**Background**

Schools, university labs and small survey shops want a ready-to-fly hexacopter camera drone from a catalogue, for teaching and for simple aerial pictures. Pilots are often beginners, so hard landings are normal and repairs happen on site. The maker expects to sell 400 a year. It has a general workshop for machining, sheet cutting, printing and assembly, and regular suppliers of mouldings, castings, forgings, extrusions, sheet work, rubber, composites, circuit boards and standard parts.

**Goals**

- Carry an action camera: 62 x 44 x 21 mm, with a 26 mm lens barrel, rated at 0.08 kg.
- Keep the picture level while the aircraft banks up to 35 degrees, and aim from straight down to 20 degrees above the horizon. The camera needs no heading of its own.
- Lift a further 0.5 kg of instruments.
- Hover for 10 minutes on one pack with the camera alone.
- Send live pictures to the ground, hold position outdoors, and return if the radio link is lost.
- Let the pilot see from afar which way it faces.

**Constraints**

- 550 class: 550 mm between opposite rotor axes, to suit the buyers' cages and cases.
- With the rotors turning, it stays within 900 x 900 mm and 500 mm high.
- At most 3.0 kg ready to fly, without the further load.
- It runs on 14.8 V four-cell lithium-polymer packs, which buyers already charge.
- It survives a level landing at 1.2 m/s, without the further load, on floors or short grass.
- It flies in dry air up to 45 °C.
- A user can change a broken arm or leg with hand tools and without soldering.

**Design reasoning**

**1. What the rotors must lift**

I start from a budget of 2.3 kg, but the parts add up to an estimated 2.6 kg, so I size for that. Hover then takes 2.6 x 9.81 / 6 = 4.3 N a rotor. With 0.5 kg more it is 5.1 N.

The 550 mm diagonal puts neighbouring axes 275 mm apart. An 11 inch propeller (279 mm) would strike its neighbour. A 250 mm one leaves 25 mm, so I take 10 inch.

Each rotor has a direct-drive outrunner of 680 rpm/V, which gives 0.014 N m per ampere.

- Hover needs about 0.075 N m. With the further load it needs 0.075 x 5.1 / 4.3 = 0.089 N m, against 0.10 rated.
- Full throttle is estimated at 9 N a rotor at 14.8 V. That makes 54 N against a loaded weight of 30.4 N, a ratio of 1.8.
- On a full pack it would be 11 N and 14.5 A, so the flight controller holds it to 9 N.

Thrust passes from the cap through a grub screw in a flat of the 4 mm shaft, then through an E-clip and washer into the lower of two 684 bearings.

**2. Ten minutes from one pack**

Hover draws about 24 A x 14.8 V = 355 W. A 5,000 mAh pack holds 74 Wh. Using 80% of it gives 59 / 355 h, or 10 minutes. A larger pack would add weight to every landing, but this one leaves no margin, so its size stays open.

**3. Two plates, six arms, one pair of bolts each**

A tube arm would need a separate motor mount, root clamps and plate spacers. At 2,400 arms a year, one moulding in PA6-GF30 can hold them all: a 12 mm deep truss, a motor pad, and two root posts 40 mm high.

Full thrust without the throttle limit bends the root by 11 N x 187 mm = 2.1 N m. The two plates, 40 mm apart, take it as a pair of forces of about 51 N.

Two M3 x 50 bolts pass through the 2 mm top plate, the posts and the 1.6 mm lower plate. That leaves 6.4 mm of thread for a leg's 6.5 mm flange. The two arms without legs get locknuts. Pegs, a plinth and a key find each place, so the bolts need not locate anything.

The lower plate is FR4 and also distributes the battery's current. Its copper stays inside the ring of slots, and the lobes that carry arms and legs are bare. The two tail arms are white, and one carries a lamp.

**4. Landing on foam**

At 1.2 m/s, 2.6 kg brings 1.87 J. I allow 90 N a wheel, 360 N in all. A linear spring then needs 2 x 1.87 / 360 = 10.4 mm of travel. An 85 mm foam tyre on a 25 mm hub has 30 mm of foam.

Bare skids with 2 mm of give would see five times the force. The leg's neck carries 90 N x 93 mm = 8.4 N m on a section 10.9 mm deep, grooved from beneath. Counted as 7.6 mm wide all the way up, it sees about 56 MPa in plain bending. Five times that exceeds the casting's yield of about 160 MPa. Twist from the wheel's offset and the corners raise the working figure to an estimated 100 MPa.

Each wheel rolls outward in its leg's plane, so a leg can spread without scrubbing. The price is that the aircraft cannot taxi.

**5. Camera in front, battery behind**

Two 12 mm carbon rails hang in rubber grommets under the lower plate. The battery, 0.5 kg at 106 mm behind the centre, gives 53 kg mm. The gimbal, about 0.33 kg at 144 mm ahead, gives 47. The rest is small enough for the rotors to trim. Slit collars and clamps hold the rails lengthwise.

**6. Two camera axes, in balance**

A third axis would add a motor and a link for a heading that the aircraft itself can turn to. So there are two direct motors, for roll and tilt.

The camera's middle sits 31.5 mm to one side of the roll axis and balances the tilt motor on the other. Moving 0.22 kg at a radius of 40 mm up to 200 deg/s in 0.1 s takes about 0.012 N m, against 0.04 rated.

Two pins stop roll at 45 degrees. Rolled that far, the camera's lowest corner still clears the floor by about 13 mm with the tyres unloaded. A hard landing uses up most of that, so the camera should be level by then. Tilt is limited by software only. Four silicone dampers rated at 100 g each carry the gimbal.

**7. Heat and magnetism kept apart**

Six speed controllers in the centre bay would lie outside the propellers' wash. I put each in a sleeve under the outer end of its arm, in the propeller's wash.

A compass on the deck would be about 44 mm above the power plate. On a mast it is 214 mm above, where the field of a single conductor is a fifth as strong. The video transmitter lies on the deck with its own fan.

**8. How the pieces are made**

- Arms and both hands of propeller: injection moulded, with draft and thin ribs.
- Legs, 1,600 a year: die-cast A380, parted on the middle plane, then drilled and tapped.
- Top plate, deck, battery tray and damper plates: phenolic laminate, routed, with inside corners to suit the cutter.
- Motor bases, caps, flux rings and shafts, wheel hubs and bushes, mast socket and cap: turned.
- Rail hangers, collars, clamps, heat plates and mast foot: laser-cut aluminium.
- Gimbal links, yokes and GPS housing: sintered PA12, because 400 sets of awkward shapes need no tooling.
- Tyres are moulded in foam, foam pads die-cut, and the gimbal's link hubs sawn from hexagon bar. The circuit boards are FR4.
- Bought: stators, magnets, bearings, rails, dampers, battery, radios, flight controller, GPS, fan and camera.

**9. Cables**

Three phase leads leave each rotor motor inboard, dip through the truss and plug into the controller. Supply leads run under the arm to an XT30 plug in the centre bay. The GPS lead follows the mast. The gimbal's harness has a slack loop beside one rail.

**10. Order of assembly**

1. Build the motors. Fit motors and controllers to the arms. Run each on the bench and pull its signal lead: the motor must stop. Screw the arms to the top plate.
2. Solder and equip the power plate, offer it up from below, and bolt the two arms without legs.
3. Push in the rails. Clamp the collars, then the tray.
4. Slide in the legs with their wheels and bolt them from above.
5. Plug in the centre bay's leads through the open top plate, then screw down the deck with mast and transmitter.
6. Slide on the gimbal from the front, bond its yokes and plug in its harness.
7. Strap in the battery, calibrate, try the kill switch, unplug it, fit the propellers, and plug it in again only to fly.

To change a leg, take out its two bolts. To change an arm, lift the deck, unplug the arm and remove its four screws. Then back the other long bolts off by 2.5 mm, which frees the pegs and plinth (2.2 mm together). Motor and controller move to the new arm, which is supplied with its two inserts set, fresh tape and a cable tie.

**11. Check against the brief**

- 550 mm diagonal: met.
- Envelope: met, 800 x 726 mm over the discs and 415 mm high.
- Mass: met by estimate at 2.6 kg; to be weighed.
- Camera and 0.5 kg more: met on thrust, with the load hung near the centre; to be tested in flight. Hover then falls to about 7.7 minutes. The camera's size: met, with 44.6 mm in the cradle for its 44 mm and a 26.6 mm ring for its 26 mm barrel.
- 10 minutes' hover: to be tested; the calculation gives 10 minutes with nothing in hand. At 45 °C the thinner air takes about 4% more power, which leaves about 9.6 minutes, so the pack must grow before release.
- Aim and levelling: missed when the aircraft pitches far; met in a hover, 90 degrees down, 30 up and 45 each way in roll. Flying more than 10 degrees nose down, it can no longer look 20 degrees up; nose up, it can no longer look straight down. To hold its aim at 35 degrees of pitch, the camera needs 20 + 35 = 55 degrees up and 90 + 35 = 125 down. Still to be worked out are harness loops that neither pull nor catch over those 180 degrees at any roll, and more room for the cradle: at 55 degrees up and full roll it would pass the hanger's blade with little more than half a millimetre. Looking up, a wide lens will see the front propellers, and at 55 degrees the lower damper plate will hide the top of its picture. Both damper plates and the rails' front ends must sit further back, out of its view, and the buyer has yet to say whether blades in the picture will do.
- 1.2 m/s landing: not shown yet, as 90 N a wheel assumes a linear spring. The foam's force over its travel must be measured and the leg's stress worked out again from it; then to be tested by dropping.
- 45 °C: to be tested. The controllers' cooling at 12 A depends on the wash.
- Live picture, position hold and return: equipment fitted; to be tested.
- Facing: white tail arms and a lamp are fitted; how far off they can be told from the nose is to be tried outdoors.
- 14.8 V packs: met. Full throttle on a full pack would take 6 x 14.5 = 87 A for the rotors alone, close to the power module's 90 A. So I set the flight controller to scale the throttle with the pack's voltage, which holds it to 9 N a rotor on any pack, or about 87 x 9 / 11 = 71 A. There is no main fuse, so pulling the plug is the only hard stop. One that opened in flight would drop the aircraft, so I fuse each branch on the power plate instead: 20 A for each rotor's 12 A, 3 A for the gimbal and 1 A for the overlay board. These fuses are soldered, as plug-in ones could shake loose. Ahead of the plate, only insulation guards against a short. That hazard remains until the battery lead gets a main fuse that opens on a short but never at full throttle. A kill switch on the pilot's radio stops the rotors, and each speed controller is set to stop when its signal fails, so that nobody reaches under turning blades for the plug. Both stops are tried on every aircraft before its propellers go on.
- Arm and leg changes: met for the arm or leg itself; missed if a short in the arm has also blown its fuse, as the new fuse has to be soldered in. The rotor fuses must therefore move to screwed or latched holders.
- 400 a year: the processes suit it; not costed.

One more trade-off: the gimbal's yokes are bonded to the rails, so it does not slide off for transport.

For the buyer: the model that follows does not yet include the wider tilt, the larger pack, the main fuse or the fuse holders, and the rotor stop is still to be proven on the first aircraft. All of these hold up its release.

design.py (build123d, millimetres) builds the pieces and their assembly, and ends with product, the parts list, where each made piece names the folder of its shop programs. Its other words: bodies: what moves as one, the first standing still; joins: how the copies of a body hold; joints: a tree, each at 0 in the pose drawn; stops: copies that meet at the end of a range; cables: drawn only; order: each copy with the way it comes from, and how far; show: about six seconds of the product at work; in_place: wound, tied or threaded where it sits; yearly: how many are made in a year; spec: the ratings, loads, sizes and flows of such a product; drives: what moves each axis; tools: tool points with their payload; balances: it walks, flies, swims or balances. Part 1 of 4:

FILE: design.py
"""Hexacopter camera drone of the 550 class, with wheeled legs and a two-axis gimbal. The nose points to -Y."""

import math

from build123d import *


BASE = (Align.CENTER, Align.CENTER, Align.MIN)
HUNG = (Align.CENTER, Align.CENTER, Align.MAX)
CLEAR = {2: 2.2, 2.5: 2.7, 3: 3.2, 6: 6.4}  # ISO 273 fine clearance holes
INSERT_WALL, INSERT_L = 0.5, 5  # heat-set inserts
BOARD_T = 1.6
VOLTS, ROTOR_AMPS = 14.8, 14.5  # four lithium cells; one rotor motor at full throttle on a full pack, without the throttle limit
EDGE = 0.3  # lead-in on turned pieces
PILOT_PLAY, PILOT_TAPER = 0.2, 8  # of the pegs and keys that find a piece's place

# Layout
ARMS = 6
ARM_ANGLES = [360 / ARMS * k for k in range(ARMS)]
WHITE_ARMS, BLACK_ARMS = (1, 2), (0, 3, 4, 5)
MOTOR_R = 275
BLADE_ANGLES = (93, 134, 20, 81, 162, 11)
LOWER_Z, ROOT_H, TOP_PLATE_T, PLATE_T = 190, 40, 2, 1.5
UNDER_Z = LOWER_Z - BOARD_T
ARM_Z = LOWER_Z + ROOT_H
DECK_Z = ARM_Z + TOP_PLATE_T
TOP_Z = DECK_Z + PLATE_T

# Centre plates
PLATE_R, LOBE_R, LOBE_W, LOBE_ROOT_R, LOBE_ROOT_W = 76, 96, 39, 66, 47
BUMP_AT, BUMP_R, LOBE_FILLET, BUMP_FILLET = 70.5, 9, 8, 4
LOBE_SLOT_AT, LOBE_SLOT_L, LOBE_SLOT_W = 80, 18, 8
RING_R, DECK_R, TAB_AT, TAB_W, LUG_W, ROUTED_R = 62.5, 52, 61, 6, 8, 2
DECK_WINDOW_R, DECK_SPOKE_W, DECK_WINDOW_FILLET = (23, 42), 14, 6
POST_AT, NOSE_SCREW_AT = (88, 11), (67, 9.5)
BOLT_L = 50  # two M3 bolts an arm draw top plate, posts, power plate and leg together
PEG_AT, PEG_D, PEG_H, PLINTH_H = (84.5, POST_AT[1]), 2, 1.4, 0.8  # the arm's pilots in the two plates
BROACH_HOLE, BROACH_KNURL_D, BROACH_KNURL_L, BROACH_NUT_D, BROACH_NUT_H = 4.2, 4.3, 1.5, 5.6, 1.5  # M2.5 broaching nuts under the deck's tabs
POWER_SPOKE_W = 6
CABLE_WINDOW_AT, CABLE_WINDOW_D = (10, -34), 10
XT30, XT30_PITCH, XT30_PIN, XT30_HOLE = (10.2, 5.2, 5), 5, (1.6, 2.6), 1.8  # upright XT30 socket
XT30_NOSE_H, XT30_SHELL, XT30_PLUG_H = 5.5, 0.7, 11  # and its plug
ESC_PAD_AT, ESC_FUSE_AT, BATTERY_PAD_AT = (46, XT30_PITCH / 2), (37.5, XT30_PITCH / 2), (7, 42)
BATTERY_WIRE_HOLE, ESC_WIRE_HOLE, PHASE_WIRE_HOLE = 4.4, 2.15, 1.75  # plated, for 12, 16 and 18 AWG
OUTLET_AT, OUTLET_PITCH, OUTLET_H = {"gimbal": (31, -20), "video": (-33, 23)}, 2.5, 7  # upright JST XH sockets
ROTOR_FUSE, OUTLET_FUSE, OUTLET_FUSE_AT = (3.1, 10.1, 3.1), (6.1, 2.7, 2.7), {"gimbal": (31, -13), "video": (-33, 16)}  # one in the plus side of each branch

# Arm: half widths along it, then its truss
ARM_START, ARM_NOSE_W, ARM_FLAT, ARM_ROOT_W, PAD_R = 62, 14, (80, 96), 16.5, 22
ARM_WAIST = [(130, 13.5), (175, 12.5), (210, 14), (240, 17.5)]
ARM_DEPTH, PAD_DEPTH, PAD_RAMP = 12, 8, (245, 268)
GUSSET_END, GUSSET_DEPTH = 125, 26
ARM_WALL, ARM_DECK, ARM_DRAFT = 2.8, 3, 0.6
TRUSS_START, CELL, RIB_W, RIB_DRAFT = 112, 23, 1.6, 1
TRUSS_W = (7.5, 7.5, 7.8, 8, 8.8, 10, 12)
POST_L, POST_W, BOSS_D, BOSS_HOLE = 11, 9.4, 7.6, 8
PAD_SLOT_AT, PAD_SLOT_L, PAD_SLOT_W, CLIP_ROOM_D = 17, 9, 2.4, 9
CHANNEL_Y, CHANNEL_W, CHANNEL_ROOF = 6.5, 8, 5  # way for the phase leads

# Parts that all eight motors share
M3_CORE, M25_CORE, M2_CORE = 2.5, 2.05, 1.6  # tap drills
MOTOR_HOLES = [(8, 45), (9.5, 135), (8, 225), (9.5, 315)]  # M3 on the usual 16 x 19 motor foot
SHAFT_D, SHAFT_PLAY = 4, 0.01  # ground to g6, a slip fit in bearings, bell and hub
CLIP_GROOVE_D, CLIP_GROOVE_W, CLIP_T = 3.2, 0.65, 0.6  # DIN 6799 3.2
BEARING_D, BEARING_W, INNER_RING_D, OUTER_RING_BORE, SHIELD_T, SHIELD_GAP = 9, 4, 5.6, 6, 0.3, 0.03  # 684 ZZ
BEARING_SEAT_D = BEARING_D - 0.01  # N7
TUBE_D, TUBE_BORE, TUBE_SHOULDER_D = 11, 7.5, 12.5
THRUST_D, THRUST_T, FOOT_T = 5.4, 0.5, 5
FLAT_DEPTH = 0.5  # flats for the set screws
FLAT_AT = SHAFT_D / 2 - FLAT_DEPTH
TEETH, POLES, AIR_GAP, BOND = 12, 14, 0.25, 0.04
RING_WALL, SPIGOT_L, SPIGOT_WALL = 1, 2, 1
COMB_L, POCKET_W, PAN_POCKET_W = 1, 5, 6  # pockets in the spigot's end space the magnets and stop them
BACK_IRON = 1.3  # the flux ring's wall behind the magnets, thick enough to carry their flux unsaturated
RING_SEAT_L = SPIGOT_L + COMB_L + 0.2  # its counterbore for the cap's spigot, which stays clear of the step

# Rotor motor, 2212; heights from its foot
MOTOR_D, MOTOR_H, SKIRT_H, SKIRT_WALL = 29, 27.5, 7.5, 1.25
RING_Z, RING_TOP, CAP_RIM_Z, CAP_RIM_D, CAP_TOP_D = 8, 22.5, 24, 24, 18
CAP_ROOF, SHAFT_TAIL, GRUB_Z = 23, 2.3, 25.4
ROTOR_FLATS = [(GRUB_Z - 1.2, GRUB_Z + 1.2, FLAT_AT)]  # its ends keep the bell on the shaft against the thrust
STATOR_D, STATOR_L, STATOR_Z, COIL_END = 22, 12, 8.5, 2
VENT_R, VENT_SPOKE, VENT_FILLET, SLIT_W = (7.8, 12.4), 7.4, 1.1, 2.4
LEAD_NOTCH_W, LEAD_NOTCH_R, LEAD_NOTCH_Z, LEAD_Z = 8, 8, 3, 4.6
TAIL_R, TAIL_W = 12, 5.8  # where the leads leave the winding
FOOT_VENT_AT, FOOT_VENT_D = 10.3, 4

# Propeller, 10 x 7 inch: radius, chord, blade angle, thickness
PROP_HUB_L, PROP_HUB_W, PROP_HUB_T, PROP_SCREW_AT = 23, 11.6, 4, 6  # two M3 screws 12 apart
BLADE = [(8.5, 8.8, 0, 3.5), (15, 11.6, 4, 3.5), (22, 19, 14, 3.1), (30, 29.5, 21, 2.7), (38, 34, 27, 2.5), (50, 32, 30, 2.3), (65, 27.5, 24, 2.2),
         (80, 22.5, 20, 2), (95, 17.5, 17, 1.7), (110, 12, 15, 1.5), (118, 8.6, 14, 1.4), (123, 5, 13, 1.3), (125, 2.4, 13, 1.3)]
BLADE_PROFILE = [(0.03, 0.24, 0.05), (0.12, 0.42, 0.16), (0.33, 0.5, 0.26), (0.65, 0.37, 0.21)]  # share of the chord from the nose; half thickness and camber, in thicknesses
TRAILING_EDGE, FULL_CAMBER_ANGLE = 0.8, 20  # the thinnest edge that the mould fills
PROP_BORE = SHAFT_D + 0.1

# Speed controller under the arm: station, width, height, corner radius of its sleeve
SLEEVE = [(216, 21.6, 11, 1.5), (221, 21.6, 11, 1.5), (224, 23, 13, 3), (267, 23, 13, 3), (271, 19, 9, 2.5), (276, 18.5, 9, 2.5)]
SLEEVE_WALL = 0.5
ESC_AT, ESC_L, ESC_W = 242, 50, 20
HEAT_L, HEAT_W, HEAT_T, HEAT_PAD_T = 36, 17, 0.8, 0.5
ESC_IN_AT, ESC_OUT_AT = (-22.5, 6), (22, 6)
BULLET_AT, BULLET_D, BULLET_PIN, BULLET_SOCKET_L, BULLET_CUP_L = 20, 4.5, (3.5, 7.5), 13.5, 4  # 3.5 mm bullet connectors
BULLET_FOOT, BULLET_TAIL_D = (4, 3.6), 1.5  # the socket's flat foot on its pad, and its tail in the plated hole
TIE_AT, TIE_W, TIE_T, TIE_GAP = 219, 2.5, 1, 16.6  # 2.5 mm cable tie

# Leg, in its own upright plane: distance from the middle of the aircraft, height above the floor
LEG_HEADING, LEG_OFFSET, LEG_W, LEG_WALL, LEG_DRAFT, FLANGE_DRAFT = 44, 27, 10, 2.4, 0.25, 2
AXLE_AT, TYRE_R, EYE_D = 201.5, 42.5, 12
FLANGE_X, FLANGE_W, FLANGE_T, FLANGE_HOLE_AT, FLANGE_HOLE_D, SPARE_HOLE_AT = (77, 106.5), 37, 4, 94, 13, (99, 13)
LEG_BACK = [(113, 188.2), (130, 184.6), (142, 178.6), (155, 168.6), (165, 158), (175, 144), (184, 128), (193, 108), (200, 87), (204.5, 65), (206.5, 44)]
LEG_BELLY = [(116, 170.5), (125, 164), (140, 153), (155, 140), (168, 126.5), (180, 109.5), (189, 91), (194, 73), (196, 58), (196.3, 44)]
LEG_HEEL, NECK_X, THROAT, NECK_R = (113, 173.5), 101.5, (108.5, 177.5), 5
FLANGE_PAD_T, FLANGE_PAD_DRAFT = 2.5, 30  # under the flange, tapped for the arm's bolts
NECK_CORE_X, NECK_CORE_W, NECK_CORE_DRAFT = (104.5, 113.5), 2.4, 3  # a groove from beneath leaves the neck two ribs
LEG_KEY_AT, LEG_KEY = 82, (3, 7, 1.2)  # it sits in a slot of the power plate
LEG_WINDOWS = [((0.04, 0.11), (0.028, 0.072), 3.2), ((0.195, 0.293), (0.16, 0.262), LEG_WALL), ((0.372, 0.492), (0.342, 0.472), LEG_WALL), ((0.548, 0.715), (0.533, 0.7), LEG_WALL),
               ((0.755, 0.955), (0.745, 0.95), LEG_WALL)]  # shares of back and belly, and the wall under the back

# Wheel; widths from its middle plane
WHEEL_OFFSET, TYRE_W, SHOULDER_R, SIDEWALL_R = 18.5, 25, 10, 28
TREAD_AT, TREAD_W, TREAD_DEPTH = (-5.4, -1.8, 1.8, 5.4), 1, 0.6
HUB_D, HUB_W, HUB_SPOKES, HUB_POCKET_R, HUB_SPOKE_W, HUB_POCKET_DEPTH, HUB_HOLE_AT, HUB_HOLE_D = 25, 16, 6, (6, 11.3), 1.6, 2, 8, 2.5
BARREL_D, BARREL_W, HUB_BORE, BUSH_PLAY, HUB_FLOAT, COLLAR_D, BUSH_BORE = 20, 10, 8, 0.06, 0.3, 11, 6.1
TYRE_BORE, TYRE_BEAD_D = 0.97 * BARREL_D, 0.97 * HUB_D  # stretched onto the hub and bonded
BUSH_COLLAR = WHEEL_OFFSET - LEG_W / 2 - HUB_W / 2 - HUB_FLOAT
BUSH_L = BUSH_COLLAR + HUB_W + 2 * HUB_FLOAT

# Rails, their hangers and the battery
RAIL_X, RAIL_D, RAIL_BORE, RAIL_Y = 32.5, 12, 10, (-186, 114)
HANGER_Y, HANGER_H, HANGER_W, HANGER_T, HANGER_BORE, HANGER_SCREW_AT = 63, 14, 20, 5, 15, 6.5
HANGER_THREAD_L, HANGER_DRILL_L = 5.2, 6.6
GROMMET_D, GROMMET_L = 17, 10
GROMMET_GRIP, RAIL_LEAD_IN = 0.1, 0.5  # the rails slide in the rubber by hand
COLLAR_OD, COLLAR_BORE, COLLAR_SLIT, COLLAR_SCREW_AT, COLLAR_LUG, COLLAR_FOOT = 16, 12.1, 1, 9.5, (6, 4), 3.5  # slit clamps that hold the rails lengthwise
COLLAR_Y = HANGER_Y + GROMMET_L / 2 + HANGER_T / 2
RAIL_Z = UNDER_Z - HANGER_H
TRAY_Y, TRAY_L, TRAY_W, TRAY_HANGER_Y = 99, 110, 56, 104
TRAY_SLOT_X, TRAY_SLOT_Y, TRAY_SLOT_L, TRAY_SLOT_W, TRAY_NOTCH_X = (-47, -16, 0, 16, 47), (-8, 15), 15, 6, (-33, 33)
TRAY_REAR_NOTCH, TRAY_CORNER, TRAY_NOTCH_DEPTH = 26, 13, 3
TRAY_EAR_D = 10  # under the rear clamps
TRAY_Z = RAIL_Z - HANGER_H - PLATE_T
BATTERY, BATTERY_Y, BATTERY_EDGE = (148, 56, 28), 106, 3
BATTERY_PAD, BATTERY_PAD_Y, BATTERY_PAD_R = (104, 40, 3), 101, 4  # it also covers the tray screws' heads
BATTERY_Z = TRAY_Z - BATTERY_PAD[2]
STRAP_X, STRAP_W, STRAP_T, STRAP_SLOT = 12, 15, 1, (18, 3.4)

# Gimbal suspension
GIMBAL_Y, DAMPER_AT, DAMPER_LOBE_R, DAMPER_PLATE_T = -143.5, 32.5, 11.5, 2
UPPER_PLATE_Z, DAMPER_GAP = 149, 11
LOWER_PLATE_Z = UPPER_PLATE_Z - DAMPER_GAP - DAMPER_PLATE_T
DAMPER_D, DAMPER_SEAT_D, DAMPER_NECK_D, DAMPER_LIP_D, DAMPER_LIP_T, DAMPER_BORE = 16, 12, 8.5, 12, 1.5, 5
DAMPER_WALL = 1.2
UPPER_EDGE = [(17.5, 28.3), (17.5, 33.5), (32.5, 33.5), (32.5, 22), (21, 12)]  # one quarter, from the yoke's notch round to the waist
UPPER_WINDOW, UPPER_WINDOW_Y, UPPER_HOLE_D, UPPER_EYE_AT, UPPER_EYE_D = (28, 9), 20, 8, (13, 4), 4
LOWER_SIZE, LOWER_GROOVE_X, LOWER_SEAM_X, GROOVE_W, GROOVE_DEPTH = (70, 74), (15, 17.5), 29, 1, 0.3
YOKE_T, YOKE_RING_D, YOKE_STRUT_W, YOKE_FOOT_W, YOKE_SCREW_AT = 8, 16, 7, 18, 10
YOKE_MOUTH, YOKE_BLEND = 110, 6  # each hook opens outward by so many degrees
YOKE_TONGUE, YOKE_PLAY = (12, 5.5), 0.4

# Gimbal links
AXIS_Z, TILT_Y, ROLL_FOOT_Y, TILT_FOOT_X = 74, -161, -107, 23
MOUNT_L, MOUNT_D, MOUNT_FLANGE_T, SCALLOP_W, BAR_W, BAR_H = 10, 31, 3, 6.6, 7, 12
MOUNT_HOLE_D = 3.4  # ISO 273 medium for M3: the printed pattern takes all four motor screws
BAR_SLOT_Y, BAR_SLOT, BAR_BOSS_Y, BAR_BOSS_D, BAR_BOSS_H = 34, (14, 2.5), 23, 7, 0.6
HUB_GAP, LINK_HUB_D, LINK_HUB_L = 1, 19, 8
LINK_HUB_AF, LINK_PLAY, LINK_FLOOR = 13, 0.3, 1.2  # an aluminium hexagon, reamed for the shaft and bonded into each printed link
ROLL_STOP, STOP_D, STOP_L = 45, 4, 6  # two pins on the roll arm meet the hanger's blade at this angle
BLADE_WINDOWS = [(16, 8), (28, 12)]  # height above the axis, length
BLADE_W, STRUT_Z, STRUT_T, BRIDGE_T, BRIDGE_BOSS_H, BRIDGE_BEVEL = 13, 110, 5, 5, 1, 1.6
GIMBAL_BOARD, GIMBAL_BOARD_Y, BRIDGE_Y, GIMBAL_SCREW_AT, SPACER_D, SPACER_L = (38, 60), -137, -141, (11, 20), 5, 2
GIMBAL_BOARD_Z = LOWER_PLATE_Z - SPACER_L
GIMBAL_SOCKETS = {"roll": (19, -131), "tilt": (19, -150), "sensor": (-19, -132), "camera": (-19, -150), "supply": (-3, -105), "link": (7, -107)}
SENSOR_BOARD, SENSOR_SCREW_AT, SENSOR_BOSS_H = (24, 14), 8.5, 2

# Gimbal motor, 2808; heights from its foot
PAN_D, PAN_H, PAN_FLANGE_D, PAN_FLANGE_T, PAN_RING_Z, PAN_RING_TOP = 34, 25, 37, 2, 2.5, 17
PAN_PAD_D, PAN_PAD_T, PAN_ROOF, PAN_NOTCH_W, PAN_NOTCH_R = 24, 4.5, 19, 5, 11.5
PAN_BOSS_D, PAN_CEILING = 11, 24  # the cap is hollow round its boss
PAN_STATOR_D, PAN_STATOR_L, PAN_STATOR_Z, PAN_COIL_END = 28, 8, 7, 1.5
PAN_TAIL_R, PAN_TAIL_Z, PAN_TAIL_W = 13.7, 0.4, 2.4
PAN_SHAFT_TAIL, PAN_GRUB_Z, PAN_GRUB_L = 18.5, 21.7, 5
HUB_Z, NOTCH_L = -MOUNT_L - HUB_GAP - LINK_HUB_L / 2, 4  # the hub's set screw stands in a notch: the link cannot slide off, but shifts 0.8 each way to trim the balance
PAN_FLATS = [(z - NOTCH_L / 2, z + NOTCH_L / 2, FLAT_AT) for z in (HUB_Z, PAN_GRUB_Z)]

# Camera, cradle and lens clamp; from the point where the two axes meet
CAMERA, CAMERA_X = (62, 21, 44), -31.5  # so far aside that it balances the tilt motor about the roll axis
LENS_AT, LENS_D, LENS_L, GLASS_D = (CAMERA_X + 14.5, 4), 26, 7, 16
DISPLAY, DISPLAY_AT, SHUTTER_X, SHUTTER_D = (14, 18), (CAMERA_X - 19.5, 7), CAMERA_X - 18, 13
MODE_AT, MODE_D, LAMP_AT, LAMP_D = (CAMERA_X - 20, -12), 11, [(CAMERA_X - 7, z) for z in (14, -10)], 10
CRADLE_WALL, CRADLE_LEFT, CRADLE_SHELF, CRADLE_CHEEK, CAMERA_PLAY = 2.5, CAMERA_X - 1, 6, 19.5, 0.3
CAMERA_PAD, CAMERA_PAD_Z, CAMERA_PAD_R, PAD_SQUEEZE = (26, 26, 5), 5, 3, 1.5  # foam behind the camera, squeezed by 30%, and by 20% behind one that is 0.5 thinner
CLAMP_SCREW_Z, CLAMP_D, CLAMP_T, CLAMP_BOSS_D, CLAMP_BOSS_L = (28.5, -26.5), 33, 4, 7.5, 10
CLAMP_HEAD_W, CLAMP_TAIL_W, CLAMP_SLOT = 9, 27, (8, 3.5)

# GPS mast and puck
MAST_Y, MAST_D, MAST_SCREW_AT, MAST_FOOT_T, MAST_TOE_W = -47, 4, 14, 4, 9
SOCKET_D, SOCKET_H, SOCKET_CONE_H, SOCKET_TOP_D = 16, 28.5, 11, 8
SOCKET_DEPTH, SOCKET_THREAD_L, SOCKET_DRILL_L, MAST_CAP_DEPTH = 15, 7.5, 9.5, 6.5
MAST_DOWEL_AT, MAST_DOWEL, MAST_DOWEL_HOLE = 5.5, (2, 6), (2.1, 3.5)  # ISO 2338; it keeps the compass's heading
PUCK_PEGS, PUCK_PEG, GPS_KEY = [(0, -11), (0, 7)], (2.3, 1.2), (3, 3)  # puck and compass fit one way only
MAST_CAP_Z, MAST_CAP_H, MAST_CAP_D, MAST_CAP_T, MAST_CONE_D, MAST_CONE_H = 394, 8.5, 34, 2, (6.5, 16), 5
PUCK_D, PUCK_FLOOR_D, PUCK_BEVEL_H, PUCK_SPLIT, PUCK_RIM, PUCK_H, PUCK_WALL = 50, 40, 3.5, 7, 9, 12, 1.4
PUCK_Z = MAST_CAP_Z + MAST_CAP_H
GLAND_D, GLAND_NECK_D, GLAND_L, GPS_LEAD_D = 7, 4.4, 7, 2.2
LID_PLAY, LID_LIP, GLAND_NECK_L, GLAND_BAR = 0.3, (1, 1.5), 3.1, (7, 3, 1)

# Video transmitter on the deck, along its own X
VIDEO_ANGLE, SINK_X, SINK_W, SINK_H, FIN_H, FIN_PITCH, FIN_GAP = -45, (-16, 38), 25, 21, 12, 4.2, 1.2
FAN_W, FAN_H, FAN_HOLE_AT = 25, 10, 10  # 25 mm fan, holes 20 apart
FAN_X = SINK_X[1] - FAN_W / 2
ANTENNA_Z, SMA_D, SMA_L, ANTENNA_L, ANTENNA_D = 6, 8, 7, 120, (10.5, 8)
SMA_THREAD_D, SMA_PITCH, SMA_TAIL = 6.35, 25.4 / 36, (5, 6)  # SMA, 1/4-36
OSD_X, OSD_W, OSD_PLUG, OSD_PLUG_AT = (-36, 10), 22, (8, 9, 5.5), [(-4, -5.5), (-4, 5.5), (-14, 5.5), (-31, 3)]

# Centre bay
CONTROLLER, CONTROLLER_R, CONTROLLER_PAD_T = (32, 45, 15), 3, 3
PLUG_STANDS, PLUG_X, PLUG_Y, PLUG_KEY = 5, 10.5, (-15, -9, -3, 3, 9, 15), (1, 0.6)
SERVO_PLUG, SIX_WAY_PLUG = (8, 2.6, 13), (9, 3.6, 9)  # three contacts at 2.54 pitch, six at 1.25
GPS_PLUG, POWER_PLUG = 0, 5  # the two six-way sockets
PLUG_GRIP = 0.04
CONTROLLER_TOP = LOWER_Z + CONTROLLER_PAD_T + CONTROLLER[2]
RECEIVER, RECEIVER_AT = (14, 30, 8), (-26, -8)
AERIAL_X, AERIAL_FOOT, AERIAL_TUBE, AERIAL_GAP, AERIAL_ANGLE = -77, (10, 18, 3), (3, 1.6, 50), 4, 45  # the receiver's two aerials hang under the left lobe's slot, square to each other
MODULE, MODULE_Y, XT90, XT90_DEPTH, XT90_PITCH = (25, 30, 17), 13, (20.8, 10.2, 24), 9, 11  # XT90 plug and socket
MODULE_SCREW_AT, MODULE_EAR = 20, (7, 5)
LAMP, LAMP_X = (25, 6, 25), 97


def polar(r, angle):
    return r * math.cos(math.radians(angle)), r * math.sin(math.radians(angle))


def turned_by(point, angle):
    c, s = polar(1, angle)
    return (point[0] * c - point[1] * s, point[0] * s + point[1] * c, *point[2:])


def pair(x, y):
    return [(x, y), (x, -y)]


def quad(x, y):
    return pair(x, y) + pair(-x, y)


def slope(degrees):
    return math.tan(math.radians(degrees))


def half_section(points):
    """The face that a turned piece is revolved from, by (radius, height)."""
    return Plane.XZ * Face(Wire.make_polygon([(r, z, 0) for r, z in points]))


def corners_between(sketch, r0, r1):
    return [v for v in sketch.vertices() if r0 < math.hypot(v.X, v.Y) < r1]


def insert_hole(d):
    return d / 2 + INSERT_WALL


BOLTS, NOSE_SCREWS, PEGS = ([turned_by(p, a) for a in ARM_ANGLES for p in pair(*at)] for at in (POST_AT, NOSE_SCREW_AT, PEG_AT))
MODULE_SCREWS = [(s * MODULE_SCREW_AT, MODULE_Y) for s in (1, -1)]
TAB_SCREWS = [polar(TAB_AT, a + 30) for a in ARM_ANGLES]
MAST_SCREWS = [(x, MAST_Y + y) for x, y in (polar(MAST_SCREW_AT, a) for a in (0, 90, 180, 270))]
ESC_PADS = [turned_by(p, a) for a in ARM_ANGLES for p in pair(*ESC_PAD_AT)]
BATTERY_PADS = [(s * BATTERY_PAD_AT[0], BATTERY_PAD_AT[1]) for s in (1, -1)]
PHASE_PADS = [(ESC_OUT_AT[0], j * ESC_OUT_AT[1]) for j in (1, 0, -1)]
HANGER_SCREWS = [(x + s * HANGER_SCREW_AT, y) for x, y in quad(RAIL_X, HANGER_Y) for s in (1, -1)]
TRAY_SCREWS = [(x + s * HANGER_SCREW_AT, TRAY_HANGER_Y - TRAY_Y) for x in (RAIL_X, -RAIL_X) for s in (1, -1)]
PINCH_SCREWS = [(s * (RAIL_X - COLLAR_SCREW_AT), COLLAR_Y - TRAY_Y) for s in (1, -1)]
MOTOR_SCREWS = [polar(*hole) for hole in MOTOR_HOLES]
FOOT_VENTS = [polar(FOOT_VENT_AT, a) for a in (-90, 0, 90)]
LEG_SCREWS = [(x, y - LEG_OFFSET) for x, y in (turned_by(p, ARM_ANGLES[1] - LEG_HEADING) for p in pair(*POST_AT))]
FLANGE_THREADS = [p for hole in LEG_SCREWS for p in pair(*hole)]
FLANGE_Z = UNDER_Z - FLANGE_T - FLANGE_PAD_T
LEGS = [(1, LEG_HEADING, 1), (2, 180 - LEG_HEADING, -1), (4, 180 + LEG_HEADING, 1), (5, -LEG_HEADING, -1)]  # arm, heading, side
LEG_AT = [Rot(0, 0, heading) * Pos(0, side * LEG_OFFSET, 0) for _, heading, side in LEGS]
LOWER_PLATE_SCREWS = [(x, y + BRIDGE_Y - GIMBAL_Y) for x, y in quad(*GIMBAL_SCREW_AT)]
GIMBAL_BOARD_HOLES = [(x, y + GIMBAL_BOARD_Y - BRIDGE_Y) for x, y in quad(*GIMBAL_SCREW_AT)]
BATTERY_FRONT = BATTERY_Y - BATTERY[1] / 2


# ---------------------------------------------------------------- frame

def plate_outline():
    """Six lobes with a low bump between each two."""
    with BuildSketch() as outline:
        Circle(PLATE_R)
        with PolarLocations(0, ARMS):
            Polygon((LOBE_ROOT_R, -LOBE_ROOT_W / 2), (LOBE_R, -LOBE_W / 2), (LOBE_R, LOBE_W / 2), (LOBE_ROOT_R, LOBE_ROOT_W / 2), align=None)
        with PolarLocations(BUMP_AT, ARMS, 30):
            Circle(BUMP_R)
        for near, radius in ((range(15, 20), LOBE_FILLET), (range(22, 27), BUMP_FILLET)):
            fillet([v for v in corners_between(outline, PLATE_R - 0.01, PLATE_R + 0.01) if round(abs((math.degrees(math.atan2(v.Y, v.X)) + 30) % 60 - 30)) in near], radius)
        fillet(corners_between(outline, LOBE_R, 2 * LOBE_R), 1)
    return outline.sketch


def make_top_plate():
    outline = plate_outline()
    with BuildSketch() as opening:
        Circle(RING_R)
        with PolarLocations(TAB_AT + LUG_W / 2, ARMS, 30):
            RectangleRounded(2 * LUG_W, LUG_W, ROUTED_R, mode=Mode.SUBTRACT)
        fillet([v for v in corners_between(opening, RING_R - 0.01, RING_R + 0.01) if abs(v.Y) > 1], ROUTED_R)
    with BuildPart() as plate:
        with BuildSketch():
            add(outline)
            add(opening.sketch, mode=Mode.SUBTRACT)
            with PolarLocations(LOBE_SLOT_AT, ARMS):
                SlotOverall(LOBE_SLOT_L, LOBE_SLOT_W, mode=Mode.SUBTRACT)
            for places, d in ((BOLTS, CLEAR[3]), (NOSE_SCREWS, CLEAR[2.5]), (TAB_SCREWS, BROACH_HOLE)):
                with Locations(*places):
                    Circle(d / 2, mode=Mode.SUBTRACT)
        extrude(amount=TOP_PLATE_T)
    return plate.part


def make_deck():
    with BuildSketch() as windows:
        Circle(DECK_WINDOW_R[1])
        Circle(DECK_WINDOW_R[0], mode=Mode.SUBTRACT)
        with PolarLocations(0, 2, angular_range=180):
            Rectangle(2 * DECK_R, DECK_SPOKE_W, mode=Mode.SUBTRACT)
        fillet(windows.vertices(), DECK_WINDOW_FILLET)
    with BuildPart() as deck:
        with BuildSketch() as outline:
            Circle(DECK_R)
            with PolarLocations(TAB_AT - TAB_W, ARMS, 30):
                SlotCenterToCenter(2 * TAB_W, TAB_W)
            fillet([v for v in corners_between(outline, DECK_R - 0.01, DECK_R + 0.01) if abs(v.Y) > 1], ROUTED_R)
            add(windows.sketch, mode=Mode.SUBTRACT)
            with Locations(*TAB_SCREWS, *MAST_SCREWS[:3]):
                Circle(CLEAR[2.5] / 2, mode=Mode.SUBTRACT)
        extrude(amount=PLATE_T)
    return deck.part


def make_power_plate():
    outline = plate_outline()
    with BuildSketch() as arcs:
        Circle(RING_R)
        Circle(DECK_R + 1, mode=Mode.SUBTRACT)
        with PolarLocations(TAB_AT, ARMS, 30):
            Rectangle(PLATE_R / 2, POWER_SPOKE_W, mode=Mode.SUBTRACT)
        fillet(arcs.vertices().filter_by(lambda v: abs(v.Y) > 1), ROUTED_R)
    with BuildPart() as plate:
        with BuildSketch():
            add(outline)
            add(arcs.sketch, mode=Mode.SUBTRACT)
            with PolarLocations(LOBE_SLOT_AT, 2):
                SlotOverall(LOBE_SLOT_L, LOBE_SLOT_W, mode=Mode.SUBTRACT)
            with Locations(*[at * Pos(LEG_KEY_AT, 0) for at in LEG_AT]):
                SlotOverall(LEG_KEY[1] + PILOT_PLAY, LEG_KEY[0] + PILOT_PLAY, rotation=90, mode=Mode.SUBTRACT)
            for places, d in (([CABLE_WINDOW_AT], CABLE_WINDOW_D), (BOLTS, CLEAR[3]), (PEGS, PEG_D + PILOT_PLAY), (HANGER_SCREWS + MODULE_SCREWS, CLEAR[2.5]), (BATTERY_PADS, BATTERY_WIRE_HOLE),
                              (ESC_PADS, XT30_HOLE)):
                with Locations(*places):
                    Circle(d / 2, mode=Mode.SUBTRACT)
        extrude(amount=BOARD_T)
    return plate.part


def arm_plan(inset, z):
    """The arm seen from above, drawn in by inset."""
    with BuildSketch(Plane.XY.offset(z), mode=Mode.PRIVATE) as plan:
        with BuildLine():
            for side in (1, -1):
                root = [(ARM_START + inset, ARM_NOSE_W), (ARM_FLAT[0], ARM_ROOT_W), (ARM_FLAT[1], ARM_ROOT_W)]
                Polyline([(x, side * (w - inset)) for x, w in root])
                Spline([(x, side * (w - inset)) for x, w in [root[-1], *ARM_WAIST, (MOTOR_R, PAD_R)]], tangents=[(1, -0.1 * side), (1, 0)])
            Line(*pair(ARM_START + inset, ARM_NOSE_W - inset))
            ThreePointArc((MOTOR_R, PAD_R - inset), (MOTOR_R + PAD_R - inset, 0), (MOTOR_R, inset - PAD_R))
        make_face()
    return plan.sketch


def post_bore():
    """The taper that cores a root post down to its middle."""
    r = CLEAR[3] / 2
    with BuildPart(mode=Mode.PRIVATE) as bore:
        Cone(r, r + ROOT_H / 2 * slope(ARM_DRAFT), ROOT_H / 2, align=HUNG)
    return bore.part


def make_arm():
    """Its top face is z = 0, and x runs out from the middle of the aircraft."""
    lean, pin = ROOT_H * slope(ARM_DRAFT), post_bore()
    knots = [(TRUSS_START + CELL * i, w) for i, w in enumerate(TRUSS_W)]
    outside = [arm_plan(0, 0), arm_plan(lean, -ROOT_H)]
    inside = [arm_plan(ARM_WALL, -ARM_DECK), arm_plan(ARM_WALL - lean, -ROOT_H - ARM_DECK)]
    with BuildPart() as arm:
        loft(outside, ruled=True)
        loft(inside, ruled=True, mode=Mode.SUBTRACT)
        with BuildSketch(Plane.XZ):  # side view: root, gusset, beam, motor pad
            with BuildLine():
                gusset = ThreePointArc((POST_AT[0] + 3, -GUSSET_DEPTH), (POST_AT[0] + 17, -ARM_DEPTH - 3.6), (GUSSET_END, -ARM_DEPTH))
                Polyline(gusset @ 1, (PAD_RAMP[0], -ARM_DEPTH), (PAD_RAMP[1], -PAD_DEPTH), (MOTOR_R + 2 * PAD_R, -PAD_DEPTH), (MOTOR_R + 2 * PAD_R, 1), (0, 1),
                         (0, -ARM_DEPTH), (POST_AT[0] - 5, -ARM_DEPTH), (POST_AT[0] - 4, -GUSSET_DEPTH), gusset @ 0)
            make_face()
        extrude(amount=2 * PAD_R, both=True, mode=Mode.INTERSECT)
        with BuildSketch():  # opening for the truss
            Polygon(*[(x, -w) for x, w in knots], *knots[::-1], align=None)
        extrude(amount=-ARM_DECK - 1, taper=-RIB_DRAFT, mode=Mode.SUBTRACT)
        ribs = [((TRUSS_START, 0), (knots[-1][0], 0))]
        for (x0, w0), (x1, w1) in zip(knots, knots[1:]):
            ribs += [((x0, w0), (x1, -w1)), ((x0, -w0), (x1, w1))]
        for x, _ in knots:
            reach = max(v.Y for v in outside[0].intersect(Edge.make_line((x, 0), (x, 2 * PAD_R))).vertices()) - ARM_WALL / 2
            ribs.append(pair(x, reach))
        for a, b in ribs:
            with BuildSketch():
                with Locations(Location(((a[0] + b[0]) / 2, (a[1] + b[1]) / 2), math.degrees(math.atan2(b[1] - a[1], b[0] - a[0])))):
                    Rectangle(math.dist(a, b), RIB_W)
            extrude(amount=-ARM_DEPTH, taper=RIB_DRAFT)
        with BuildSketch(Plane.XY.offset(-CHANNEL_ROOF)):
            with Locations((knots[-1][0] - CELL / 3, CHANNEL_Y)):
                Rectangle(CELL, CHANNEL_W)
        extrude(amount=-ARM_DEPTH, taper=-RIB_DRAFT, mode=Mode.SUBTRACT)
        with BuildSketch():  # root posts, which space the two plates
            with Locations(*pair(*POST_AT)):
                RectangleRounded(POST_L, POST_W, 2)
        extrude(amount=-ROOT_H, taper=ARM_DRAFT)
        with BuildSketch(Plane.XY.offset(-ROOT_H)):  # pegs for the power plate
            with Locations(*pair(*PEG_AT)):
                Circle(PEG_D / 2)
        extrude(amount=-PEG_H, taper=PILOT_TAPER)
        with BuildSketch():  # plinth for the top plate's slot
            with Locations((LOBE_SLOT_AT, 0)):
                SlotOverall(LOBE_SLOT_L - PILOT_PLAY, LOBE_SLOT_W - PILOT_PLAY)
        extrude(amount=PLINTH_H, taper=PILOT_TAPER)
        with BuildSketch():
            with Locations(*pair(*NOSE_SCREW_AT)):
                Circle(BOSS_D / 2)
        extrude(amount=-BOSS_HOLE - 2, taper=RIB_DRAFT)
        with Locations(*[Location((*p, z), (a, 0, 0)) for p in pair(*POST_AT) for z, a in ((0, 0), (-ROOT_H, 180))]):
            add(pin, mode=Mode.SUBTRACT)
        with Locations(*pair(*NOSE_SCREW_AT)):
            Cylinder(insert_hole(2.5), BOSS_HOLE, align=HUNG, mode=Mode.SUBTRACT)
        with BuildSketch(Plane(origin=(MOTOR_R, 0, 0))):  # motor pad
            Circle(CLIP_ROOM_D / 2)
            with Locations(*MOTOR_SCREWS):
                Circle(CLEAR[3] / 2)
            with Locations(*pair(0, PAD_SLOT_AT)):
                SlotOverall(PAD_SLOT_L, PAD_SLOT_W)
        extrude(amount=-ARM_DECK, taper=-RIB_DRAFT, mode=Mode.SUBTRACT)
    return arm.part


# ---------------------------------------------------------------- motors

def bearing_tube(top):
    """Inner half section of a motor base: the two bearing seats and the bore between them, from the top down."""
    seat, bore = BEARING_SEAT_D / 2, TUBE_BORE / 2
    return [(seat + EDGE, top), (seat, top - EDGE), (seat, top - BEARING_W), (bore, top - BEARING_W), (bore, BEARING_W), (seat, BEARING_W), (seat, EDGE), (seat + EDGE, 0)]


def stator_post(foot, stator_z, top):
    """Outer half section of a motor base's tube, from the foot up."""
    r = TUBE_D / 2 - BOND / 2
    return [(TUBE_SHOULDER_D / 2, foot), (TUBE_SHOULDER_D / 2, stator_z), (r, stator_z), (r, top - EDGE), (r - EDGE, top)]


def make_motor_base():
    r, top = MOTOR_D / 2, CAP_ROOF - THRUST_T
    with BuildPart() as base:
        revolve(half_section([(r - EDGE, 0), (r, EDGE), (r, SKIRT_H), (r - SKIRT_WALL, SKIRT_H), (r - SKIRT_WALL, FOOT_T), *stator_post(FOOT_T, STATOR_Z, top), *bearing_tube(top)]), Axis.Z)
        with BuildSketch(Plane.XY.offset(LEAD_NOTCH_Z)):
            with Locations((-LEAD_NOTCH_R - LEAD_NOTCH_W, 0)):
                SlotOverall(2 * LEAD_NOTCH_W, LEAD_NOTCH_W)
        extrude(amount=SKIRT_H, mode=Mode.SUBTRACT)
        with Locations(*MOTOR_SCREWS):
            Cylinder(1.5, FOOT_T, align=BASE, mode=Mode.SUBTRACT)
        with Locations(*FOOT_VENTS):
            Cylinder(FOOT_VENT_D / 2, FOOT_T, align=BASE, mode=Mode.SUBTRACT)
    return base.part


def cap_vents():
    with BuildSketch(mode=Mode.PRIVATE) as vents:
        Circle(VENT_R[1])
        Circle(VENT_R[0], mode=Mode.SUBTRACT)
        with PolarLocations(0, 2, angular_range=180):
            Rectangle(MOTOR_D, VENT_SPOKE, mode=Mode.SUBTRACT)
        fillet(vents.vertices(), VENT_FILLET)
        with PolarLocations(sum(VENT_R) / 2, 2, 90):
            SlotOverall(VENT_R[1] - VENT_R[0], SLIT_W)
    return vents.sketch


def cap_spigot(d, ring_top, roof):
    """Half section of a bell cap's underside, from the bore out to the shoulder that the flux ring stops on."""
    r, z = d / 2 - RING_WALL - BOND / 2, ring_top - SPIGOT_L - COMB_L
    inner = d / 2 - RING_WALL - SPIGOT_WALL
    return [(SHAFT_D / 2, roof), (inner, roof), (inner, z), (r - EDGE, z), (r, z + EDGE), (r, ring_top), (d / 2, ring_top)]


def magnet_pockets(d, ring_top, width):
    with BuildSketch(Plane.XY.offset(ring_top - SPIGOT_L), mode=Mode.PRIVATE) as pockets:
        with PolarLocations(d / 2 - RING_WALL - SPIGOT_WALL, POLES):
            Rectangle(3 * SPIGOT_WALL, width)
    return pockets.sketch


def make_motor_cap():
    vents, pockets = cap_vents(), magnet_pockets(MOTOR_D, RING_TOP, POCKET_W)
    with BuildPart() as cap:
        revolve(half_section([*cap_spigot(MOTOR_D, RING_TOP, CAP_ROOF), (MOTOR_D / 2, CAP_RIM_Z - EDGE), (MOTOR_D / 2 - EDGE, CAP_RIM_Z), (CAP_RIM_D / 2, CAP_RIM_Z + EDGE),
                              (CAP_TOP_D / 2, MOTOR_H), (SHAFT_D / 2, MOTOR_H)]), Axis.Z)
        extrude(vents, amount=MOTOR_H, mode=Mode.SUBTRACT)
        extrude(pockets, amount=-COMB_L, mode=Mode.SUBTRACT)
        with PolarLocations(PROP_SCREW_AT, 2):
            Hole(1.5)
        with Locations(Location((0, 0, GRUB_Z), (-90, 0, 0))):
            Cylinder(1, VENT_R[0] + 1, align=BASE, mode=Mode.SUBTRACT)
    return cap.part


def flux_ring(d, z0, z1):
    with BuildPart() as ring:
        with BuildSketch(Plane.XY.offset(z0)):
            Circle(d / 2)
            Circle(d / 2 - BACK_IRON, mode=Mode.SUBTRACT)
        extrude(amount=z1 - z0)
        with Locations((0, 0, z1)):
            Cylinder(d / 2 - RING_WALL, RING_SEAT_L, align=HUNG, mode=Mode.SUBTRACT)
    return ring.part


def make_flux_ring():
    return flux_ring(MOTOR_D, RING_Z, RING_TOP)


def grooved_shaft(tail, top, flats):
    """A groove for the E-clip, and flats by (start, end, distance from the axis)."""
    r, groove = (SHAFT_D - SHAFT_PLAY) / 2, -THRUST_T
    with BuildPart() as shaft:
        revolve(half_section([(0, -tail), (r - EDGE, -tail), (r, EDGE - tail), (r, groove - CLIP_GROOVE_W), (CLIP_GROOVE_D / 2, groove - CLIP_GROOVE_W), (CLIP_GROOVE_D / 2, groove), (r, groove),
                              (r, top - EDGE), (r - EDGE, top), (0, top)]), Axis.Z)
        for start, end, at in flats:
            with Locations((0, at, start)):
                Box(SHAFT_D, SHAFT_D, end - start, align=(Align.CENTER, Align.MIN, Align.MIN), mode=Mode.SUBTRACT)
    return shaft.part


def make_motor_shaft():
    return grooved_shaft(SHAFT_TAIL, MOTOR_H + PROP_HUB_T, ROTOR_FLATS)


def make_gimbal_motor_base():
    r, top = PAN_FLANGE_D / 2, PAN_ROOF - THRUST_T
    with BuildPart() as base:
        revolve(half_section([(r - EDGE, 0), (r, EDGE), (r, PAN_FLANGE_T), (PAN_PAD_D / 2, PAN_FLANGE_T), (PAN_PAD_D / 2, PAN_PAD_T), *stator_post(PAN_PAD_T, PAN_STATOR_Z, top), *bearing_tube(top)]), Axis.Z)
        with BuildSketch():
            with Locations((-PAN_NOTCH_R - PAN_NOTCH_W, 0)):
                SlotOverall(2 * PAN_NOTCH_W, PAN_NOTCH_W)
        extrude(amount=PAN_PAD_T, mode=Mode.SUBTRACT)
        with Locations(*MOTOR_SCREWS):
            Cylinder(1.5, PAN_PAD_T, align=BASE, mode=Mode.SUBTRACT)
    return base.part


def make_gimbal_motor_cap():
    pockets = magnet_pockets(PAN_D, PAN_RING_TOP, PAN_POCKET_W)
    with BuildPart() as cap:
        revolve(half_section([*cap_spigot(PAN_D, PAN_RING_TOP, PAN_ROOF), (PAN_D / 2, PAN_H - 2 * EDGE), (PAN_D / 2 - 2 * EDGE, PAN_H), (SHAFT_D / 2, PAN_H)]), Axis.Z)
        with BuildSketch(Plane.XY.offset(PAN_ROOF)):
            Circle(PAN_D / 2 - RING_WALL - SPIGOT_WALL)
            Circle(PAN_BOSS_D / 2, mode=Mode.SUBTRACT)
        extrude(amount=PAN_CEILING - PAN_ROOF, mode=Mode.SUBTRACT)
        extrude(pockets, amount=-COMB_L, mode=Mode.SUBTRACT)
        with Locations(Location((0, 0, PAN_GRUB_Z), (-90, 0, 0))):
            Cylinder(1.5, PAN_D, align=BASE, mode=Mode.SUBTRACT)
        with Locations(Location((0, PAN_BOSS_D, PAN_GRUB_Z), (-90, 0, 0))):
            Cylinder(CLEAR[3] / 2, PAN_D, align=BASE, mode=Mode.SUBTRACT)
    return cap.part


def make_gimbal_flux_ring():
    return flux_ring(PAN_D, PAN_RING_Z, PAN_RING_TOP)


def make_gimbal_shaft():
    return grooved_shaft(PAN_SHAFT_TAIL, PAN_H, PAN_FLATS)


def make_magnet(ring_d, stator_d, z, length):
    with BuildPart() as magnet:
        inner, outer, arc = stator_d / 2 + AIR_GAP, ring_d / 2 - BACK_IRON - BOND / 2, 0.8 * 360 / POLES
        revolve(Rot(0, 0, -arc / 2) * half_section([(inner, z), (outer, z), (outer, z + length), (inner, z + length)]), Axis.Z, arc)
    return magnet.part


def make_stator_core(d, z, length):
    with BuildPart() as core:
        with BuildSketch(Plane.XY.offset(z)):
            Circle(d / 2)
            Circle(d / 2 - 0.7, mode=Mode.SUBTRACT)
            with PolarLocations(d / 2, TEETH, 180 / TEETH):
                Rectangle(3, 1.4, mode=Mode.SUBTRACT)
            with PolarLocations(d / 4 - 0.2, TEETH):
                Rectangle(d / 2 - 0.4, 1.4)
            Circle(TUBE_SHOULDER_D / 2 + 0.4)
            Circle(TUBE_D / 2, mode=Mode.SUBTRACT)
        extrude(amount=length)
    return core.part


def make_winding(d, z, length, end, tail_r, tail_z, tail_w):
    """Twelve coils, the ring of their links, and the sleeve where the three leads leave."""
    inner, outer = TUBE_SHOULDER_D / 2 + 0.6, d / 2 - 0.95
    with BuildPart() as winding:
        with BuildSketch(Plane.YZ.offset(inner)):
            with Locations((0, z + length / 2)):
                SlotOverall(length + 2 * end, 3.4, rotation=90)
                Rectangle(1.4, length, mode=Mode.SUBTRACT)
        coil = extrude(amount=outer - inner, mode=Mode.PRIVATE)
        with PolarLocations(0, TEETH):
            add(coil)
        revolve(half_section([(inner + 0.6, z - end + 0.3), (inner + 1.8, z - end + 0.3), (inner + 1.8, z - 0.4), (inner + 0.6, z - 0.4)]), Axis.Z)
        with Locations((-tail_r, 0, tail_z)):
            Box(tail_r - outer + 0.6, tail_w, z - end + 0.8 - tail_z, align=(Align.MIN, Align.CENTER, Align.MIN))
    return winding.part


# ---------------------------------------------------------------- propellers and speed controllers

def blade_section(r, chord, angle, thick, hand):
    """A round nose, a cambered back and a thin trailing edge; the camber fades toward hub and tip."""
    half, rise = polar(chord / 2, angle)
    at = lambda share, lift: Vector(r, hand * half * (1 - 2 * share), PROP_HUB_T / 2 + rise * (1 - 2 * share) + lift)
    side = lambda s: [*[(share, thick * (s * depth + camber * min(angle / FULL_CAMBER_ANGLE, 1))) for share, depth, camber in BLADE_PROFILE], (1, s * TRAILING_EDGE / 2)]
    steps = [math.sqrt(share) for share, _ in side(1)]
    skin = Edge.make_spline([at(*p) for p in [*side(1)[::-1], (0, 0), *side(-1)]], parameters=[*[-u for u in steps[::-1]], 0, *steps])
    return Face(Wire([skin, Edge.make_line(skin @ 1, skin @ 0)]))


def propeller(hand):
    sections = [blade_section(*row, hand) for row in BLADE]
    with BuildPart() as prop:
        with BuildSketch():
            SlotOverall(PROP_HUB_L, PROP_HUB_W)
        extrude(amount=PROP_HUB_T)
        blade = loft(sections, mode=Mode.PRIVATE)
        with PolarLocations(0, 2):
            add(blade)
        Hole(PROP_BORE / 2)
        with PolarLocations(PROP_SCREW_AT, 2):
            Hole(CLEAR[3] / 2)
    return prop.part


def make_propeller_ccw():
    return propeller(1)


def make_propeller_cw():
    return propeller(-1)


def slab(length, width, thick, corner, holes=(), hole_d=0):
    with BuildPart() as flat:
        with BuildSketch():
            RectangleRounded(length, width, corner)
            if holes:
                with Locations(*holes):
                    Circle(hole_d / 2, mode=Mode.SUBTRACT)
        extrude(amount=thick)
    return flat.part


def make_speed_controller():
    with BuildPart() as board:
        with BuildSketch():
            RectangleRounded(ESC_L, ESC_W, 1)
            for places, d in ((pair(*ESC_IN_AT), ESC_WIRE_HOLE), (PHASE_PADS, PHASE_WIRE_HOLE)):
                with Locations(*places):
                    Circle(d / 2, mode=Mode.SUBTRACT)
        extrude(amount=BOARD_T)
    return board.part


def make_heat_plate():
    return slab(HEAT_L, HEAT_W, HEAT_T, 1)


def make_sleeve():
    with BuildPart() as sleeve:
        for wall, mode in ((0, Mode.ADD), (SLEEVE_WALL, Mode.SUBTRACT)):
            for x, w, h, r in SLEEVE:
                with BuildSketch(Plane.YZ.offset(x - ESC_AT)):
                    with Locations((0, -h / 2)):
                        RectangleRounded(w - 2 * wall, h - 2 * wall, r - wall)
            loft(ruled=True, mode=mode)
    return sleeve.part

def make_bullet_socket():
    with BuildPart() as socket:
        Cylinder(BULLET_D / 2, BULLET_SOCKET_L, align=HUNG)
        with Locations(Location((0, 0, ESC_OUT_AT[0] - BULLET_AT - BULLET_SOCKET_L), (0, -90, 0))):
            Box(*BULLET_FOOT, BULLET_D / 2, align=BASE)
            Cylinder(BULLET_TAIL_D / 2, BULLET_D / 2 + BOARD_T, align=BASE)
        Cylinder((BULLET_PIN[0] - PLUG_GRIP) / 2, BULLET_PIN[1], align=HUNG, mode=Mode.SUBTRACT)
    return socket.part


def make_bullet_plug():
    with BuildPart() as plug:
        Cylinder(BULLET_D / 2, BULLET_CUP_L, align=BASE)
        Cylinder(BULLET_PIN[0] / 2, BULLET_PIN[1], align=HUNG)
    return plug.part


def make_cable_tie():
    """Over the truss, down through two of its windows and round the sleeve's neck."""
    _, w, h, r = SLEEVE[0]
    side = [(TIE_GAP / 2, 0), (TIE_GAP / 2, -2 * ARM_DECK), (w / 2, -ARM_DEPTH - 0.8), (w / 2, -ARM_DEPTH - h)]
    with BuildPart() as tie:
        with BuildSketch(Plane.YZ) as loop:
            Polygon(*side[::-1], *[(-y, z) for y, z in side], align=None)
            fillet(loop.vertices().group_by(Axis.Y)[0], r)
            inside = loop.sketch_local
            offset(amount=TIE_T)
            add(inside, mode=Mode.SUBTRACT)
        extrude(amount=TIE_W / 2, both=True)
    return tie.part


# ---------------------------------------------------------------- landing gear

def leg_outlines(inset):
    """Side view of the leg and of its five windows, with the metal drawn in by inset."""
    back, belly = Edge.make_spline([(*p, 0) for p in LEG_BACK]), Edge.make_spline([(*p, 0) for p in LEG_BELLY])
    beside = lambda rail, share, by: rail @ share + (rail % share).cross(Vector(0, 0, 1)) * by
    run = lambda rail, ends, by, n: [beside(rail, ends[0] + (ends[1] - ends[0]) * i / n, by) for i in range(n + 1)]
    top, under = run(back, (0, 1), inset, 12), run(belly, (0, 1), -inset, 12)
    neck_top, neck_under = Vector(NECK_X, LEG_BACK[0][1] - inset), Vector(NECK_X, FLANGE_Z + 2 * LEG_DRAFT + inset)
    throat, heel = Vector(THROAT) + Vector(inset / 2, inset), Vector(LEG_HEEL) + Vector(inset, inset / 2)
    body = Face(Wire([Edge.make_line(neck_top, top[0]), Edge.make_spline(top), Edge.make_line(top[-1], under[-1]), Edge.make_spline(under[::-1]),
                      Edge.make_spline([under[0], heel, throat, neck_under]), Edge.make_line(neck_under, neck_top)]))
    windows = []
    for on_back, on_belly, wall in LEG_WINDOWS:
        a, b = run(back, on_back, wall - inset, 3), run(belly, on_belly, inset - LEG_WALL, 3)
        bulge = lambda p, q, share: (p + q) / 2 + (q - p).cross(Vector(0, 0, -share))
        windows.append(Face(Wire([Edge.make_spline(a), Edge.make_three_point_arc(a[-1], bulge(a[-1], b[-1], 0.36), b[-1]), Edge.make_spline(b[::-1]),
                                  Edge.make_three_point_arc(b[0], bulge(b[0], a[0], 0.36 if windows else 0.22), a[0])])))
    return body, windows


def neck_core():
    with BuildPart(mode=Mode.PRIVATE) as core:
        with BuildSketch(Plane.XY.offset(UNDER_Z - FLANGE_T)):
            with Locations((sum(NECK_CORE_X) / 2, 0)):
                SlotOverall(NECK_CORE_X[1] - NECK_CORE_X[0], NECK_CORE_W)
        extrude(amount=LEG_BELLY[0][1] - UNDER_Z, taper=-NECK_CORE_DRAFT)
    return core.part


def make_leg():
    """Parted on its middle plane, y = 0. Two pairs of tapped holes let it serve on either side."""
    levels = [(Plane.XZ.offset(y), abs(y) / (LEG_W / 2) * LEG_DRAFT) for y in (-LEG_W / 2, 0, LEG_W / 2)]
    views, core = [(plane, *leg_outlines(inset)) for plane, inset in levels], neck_core()
    with BuildPart() as leg:
        loft([plane * body for plane, body, _ in views], ruled=True)
        for i in range(len(LEG_WINDOWS)):
            loft([plane * windows[i] for plane, _, windows in views], ruled=True, mode=Mode.SUBTRACT)
        for d, way, mode in ((EYE_D, -1, Mode.ADD), (CLEAR[6], 1, Mode.SUBTRACT)):
            for plane, inset in levels:
                with BuildSketch(plane):
                    with Locations((AXLE_AT, TYRE_R)):
                        Circle(d / 2 + way * inset)
            loft(ruled=True, mode=mode)
        with BuildSketch(Plane.XY.offset(UNDER_Z - FLANGE_T)) as flange:
            with Locations((sum(FLANGE_X) / 2, 0)):
                RectangleRounded(FLANGE_X[1] - FLANGE_X[0], FLANGE_W, 2)
            with Locations((FLANGE_X[1], 0)):  # fillets into the neck
                Rectangle(2 * NECK_R + 1, LEG_W - 1)
            fillet(flange.vertices().filter_by(lambda v: math.isclose(v.X, FLANGE_X[1]) and abs(v.Y) < LEG_W / 2), NECK_R)
        extrude(amount=FLANGE_T, taper=FLANGE_DRAFT)
        extrude(flange.sketch, amount=-FLANGE_PAD_T, taper=FLANGE_PAD_DRAFT)
        with BuildSketch(Plane.XY.offset(UNDER_Z)):
            with Locations((LEG_KEY_AT, 0)):
                SlotOverall(LEG_KEY[1], LEG_KEY[0], rotation=90)
        extrude(amount=LEG_KEY[2], taper=PILOT_TAPER)
        add(core, mode=Mode.SUBTRACT)
        deep = UNDER_Z - FLANGE_Z
        with Locations((FLANGE_HOLE_AT, 0, UNDER_Z)):
            Cone(FLANGE_HOLE_D / 2, FLANGE_HOLE_D / 2 + deep * slope(FLANGE_DRAFT), deep, align=HUNG, mode=Mode.SUBTRACT)
        for places, d in ((FLANGE_THREADS, 3), (pair(*SPARE_HOLE_AT), CLEAR[2.5])):
            with Locations(*[(*p, UNDER_Z) for p in places]):
                Cylinder(d / 2, deep, align=HUNG, mode=Mode.SUBTRACT)
    return leg.part


def crown_drop(z):
    return SHOULDER_R - math.sqrt(SHOULDER_R ** 2 - max(abs(z) - TYRE_W / 2 + SHOULDER_R, 0) ** 2)


def make_tyre():
    w = TYRE_W / 2
    with BuildPart() as tyre:
        with BuildSketch(Plane.XZ):
            with BuildLine():
                for s in (1, -1):
                    Polyline((TYRE_BORE / 2, 0), (TYRE_BORE / 2, s * BARREL_W / 2), (TYRE_BEAD_D / 2, s * BARREL_W / 2), (TYRE_BEAD_D / 2, s * HUB_W / 2))
                    TangentArc((SIDEWALL_R, s * w), (TYRE_BEAD_D / 2, s * HUB_W / 2), tangent=(-1, 0))
                    Line((SIDEWALL_R, s * w), (TYRE_R - SHOULDER_R, s * w))
                    shoulder = JernArc((TYRE_R - SHOULDER_R, s * w), (1, 0), SHOULDER_R, -90 * s)
                    Line(shoulder @ 1, (TYRE_R, 0))
            make_face()
            with Locations(*[(TYRE_R - TREAD_DEPTH - crown_drop(z), z) for z in TREAD_AT]):
                SlotOverall(4 * TREAD_W, TREAD_W, align=(Align.MIN, Align.CENTER), mode=Mode.SUBTRACT)
        revolve(axis=Axis.Z)
    return tyre.part


def hub_pockets():
    with BuildSketch(mode=Mode.PRIVATE) as pockets:
        Circle(HUB_POCKET_R[1])
        Circle(HUB_POCKET_R[0], mode=Mode.SUBTRACT)
        with PolarLocations(HUB_D / 4, HUB_SPOKES, 180 / HUB_SPOKES):
            Rectangle(HUB_D / 2, HUB_SPOKE_W, mode=Mode.SUBTRACT)
        fillet(pockets.vertices().filter_by(lambda v: abs(v.Y) > 0.1), 1.6)
    return pockets.sketch


def make_wheel_hub():
    r, w, pockets = HUB_D / 2, HUB_W / 2, hub_pockets()
    side = [(BARREL_D / 2, BARREL_W / 2), (r, BARREL_W / 2), (r, w - EDGE), (r - EDGE, w), (HUB_BORE / 2 + EDGE, w), (HUB_BORE / 2, w - EDGE)]
    with BuildPart() as hub:
        revolve(half_section(side + [(x, -z) for x, z in side[::-1]]), Axis.Z)
        for z in (w - HUB_POCKET_DEPTH, -w):
            extrude(Pos(0, 0, z) * pockets, amount=HUB_POCKET_DEPTH, mode=Mode.SUBTRACT)
        with PolarLocations(HUB_HOLE_AT, HUB_SPOKES):
            Hole(HUB_HOLE_D / 2)
    return hub.part


def make_wheel_bush():
    r = (HUB_BORE - BUSH_PLAY) / 2
    with BuildPart() as bush:
        revolve(half_section([(BUSH_BORE / 2, 0), (COLLAR_D / 2, 0), (COLLAR_D / 2, BUSH_COLLAR), (r, BUSH_COLLAR), (r, BUSH_L - EDGE), (r - EDGE, BUSH_L), (BUSH_BORE / 2, BUSH_L)]), Axis.Z)
    return bush.part


# ---------------------------------------------------------------- rails and battery

def make_rail_hanger():
    """Flat in XY, its eye on the origin and its foot toward +Y."""
    with BuildPart() as hanger:
        with BuildSketch():
            Circle(HANGER_W / 2)
            Rectangle(HANGER_W, HANGER_H, align=(Align.CENTER, Align.MIN))
            Circle(HANGER_BORE / 2, mode=Mode.SUBTRACT)
        extrude(amount=HANGER_T / 2, both=True)
        with Locations(*[Location((x, HANGER_H, 0), (90, 0, 0)) for x in (HANGER_SCREW_AT, -HANGER_SCREW_AT)]):
            Cylinder(1.25, HANGER_THREAD_L, align=BASE, mode=Mode.SUBTRACT)
            Cylinder(M25_CORE / 2, HANGER_DRILL_L, align=BASE, mode=Mode.SUBTRACT)
    return hanger.part
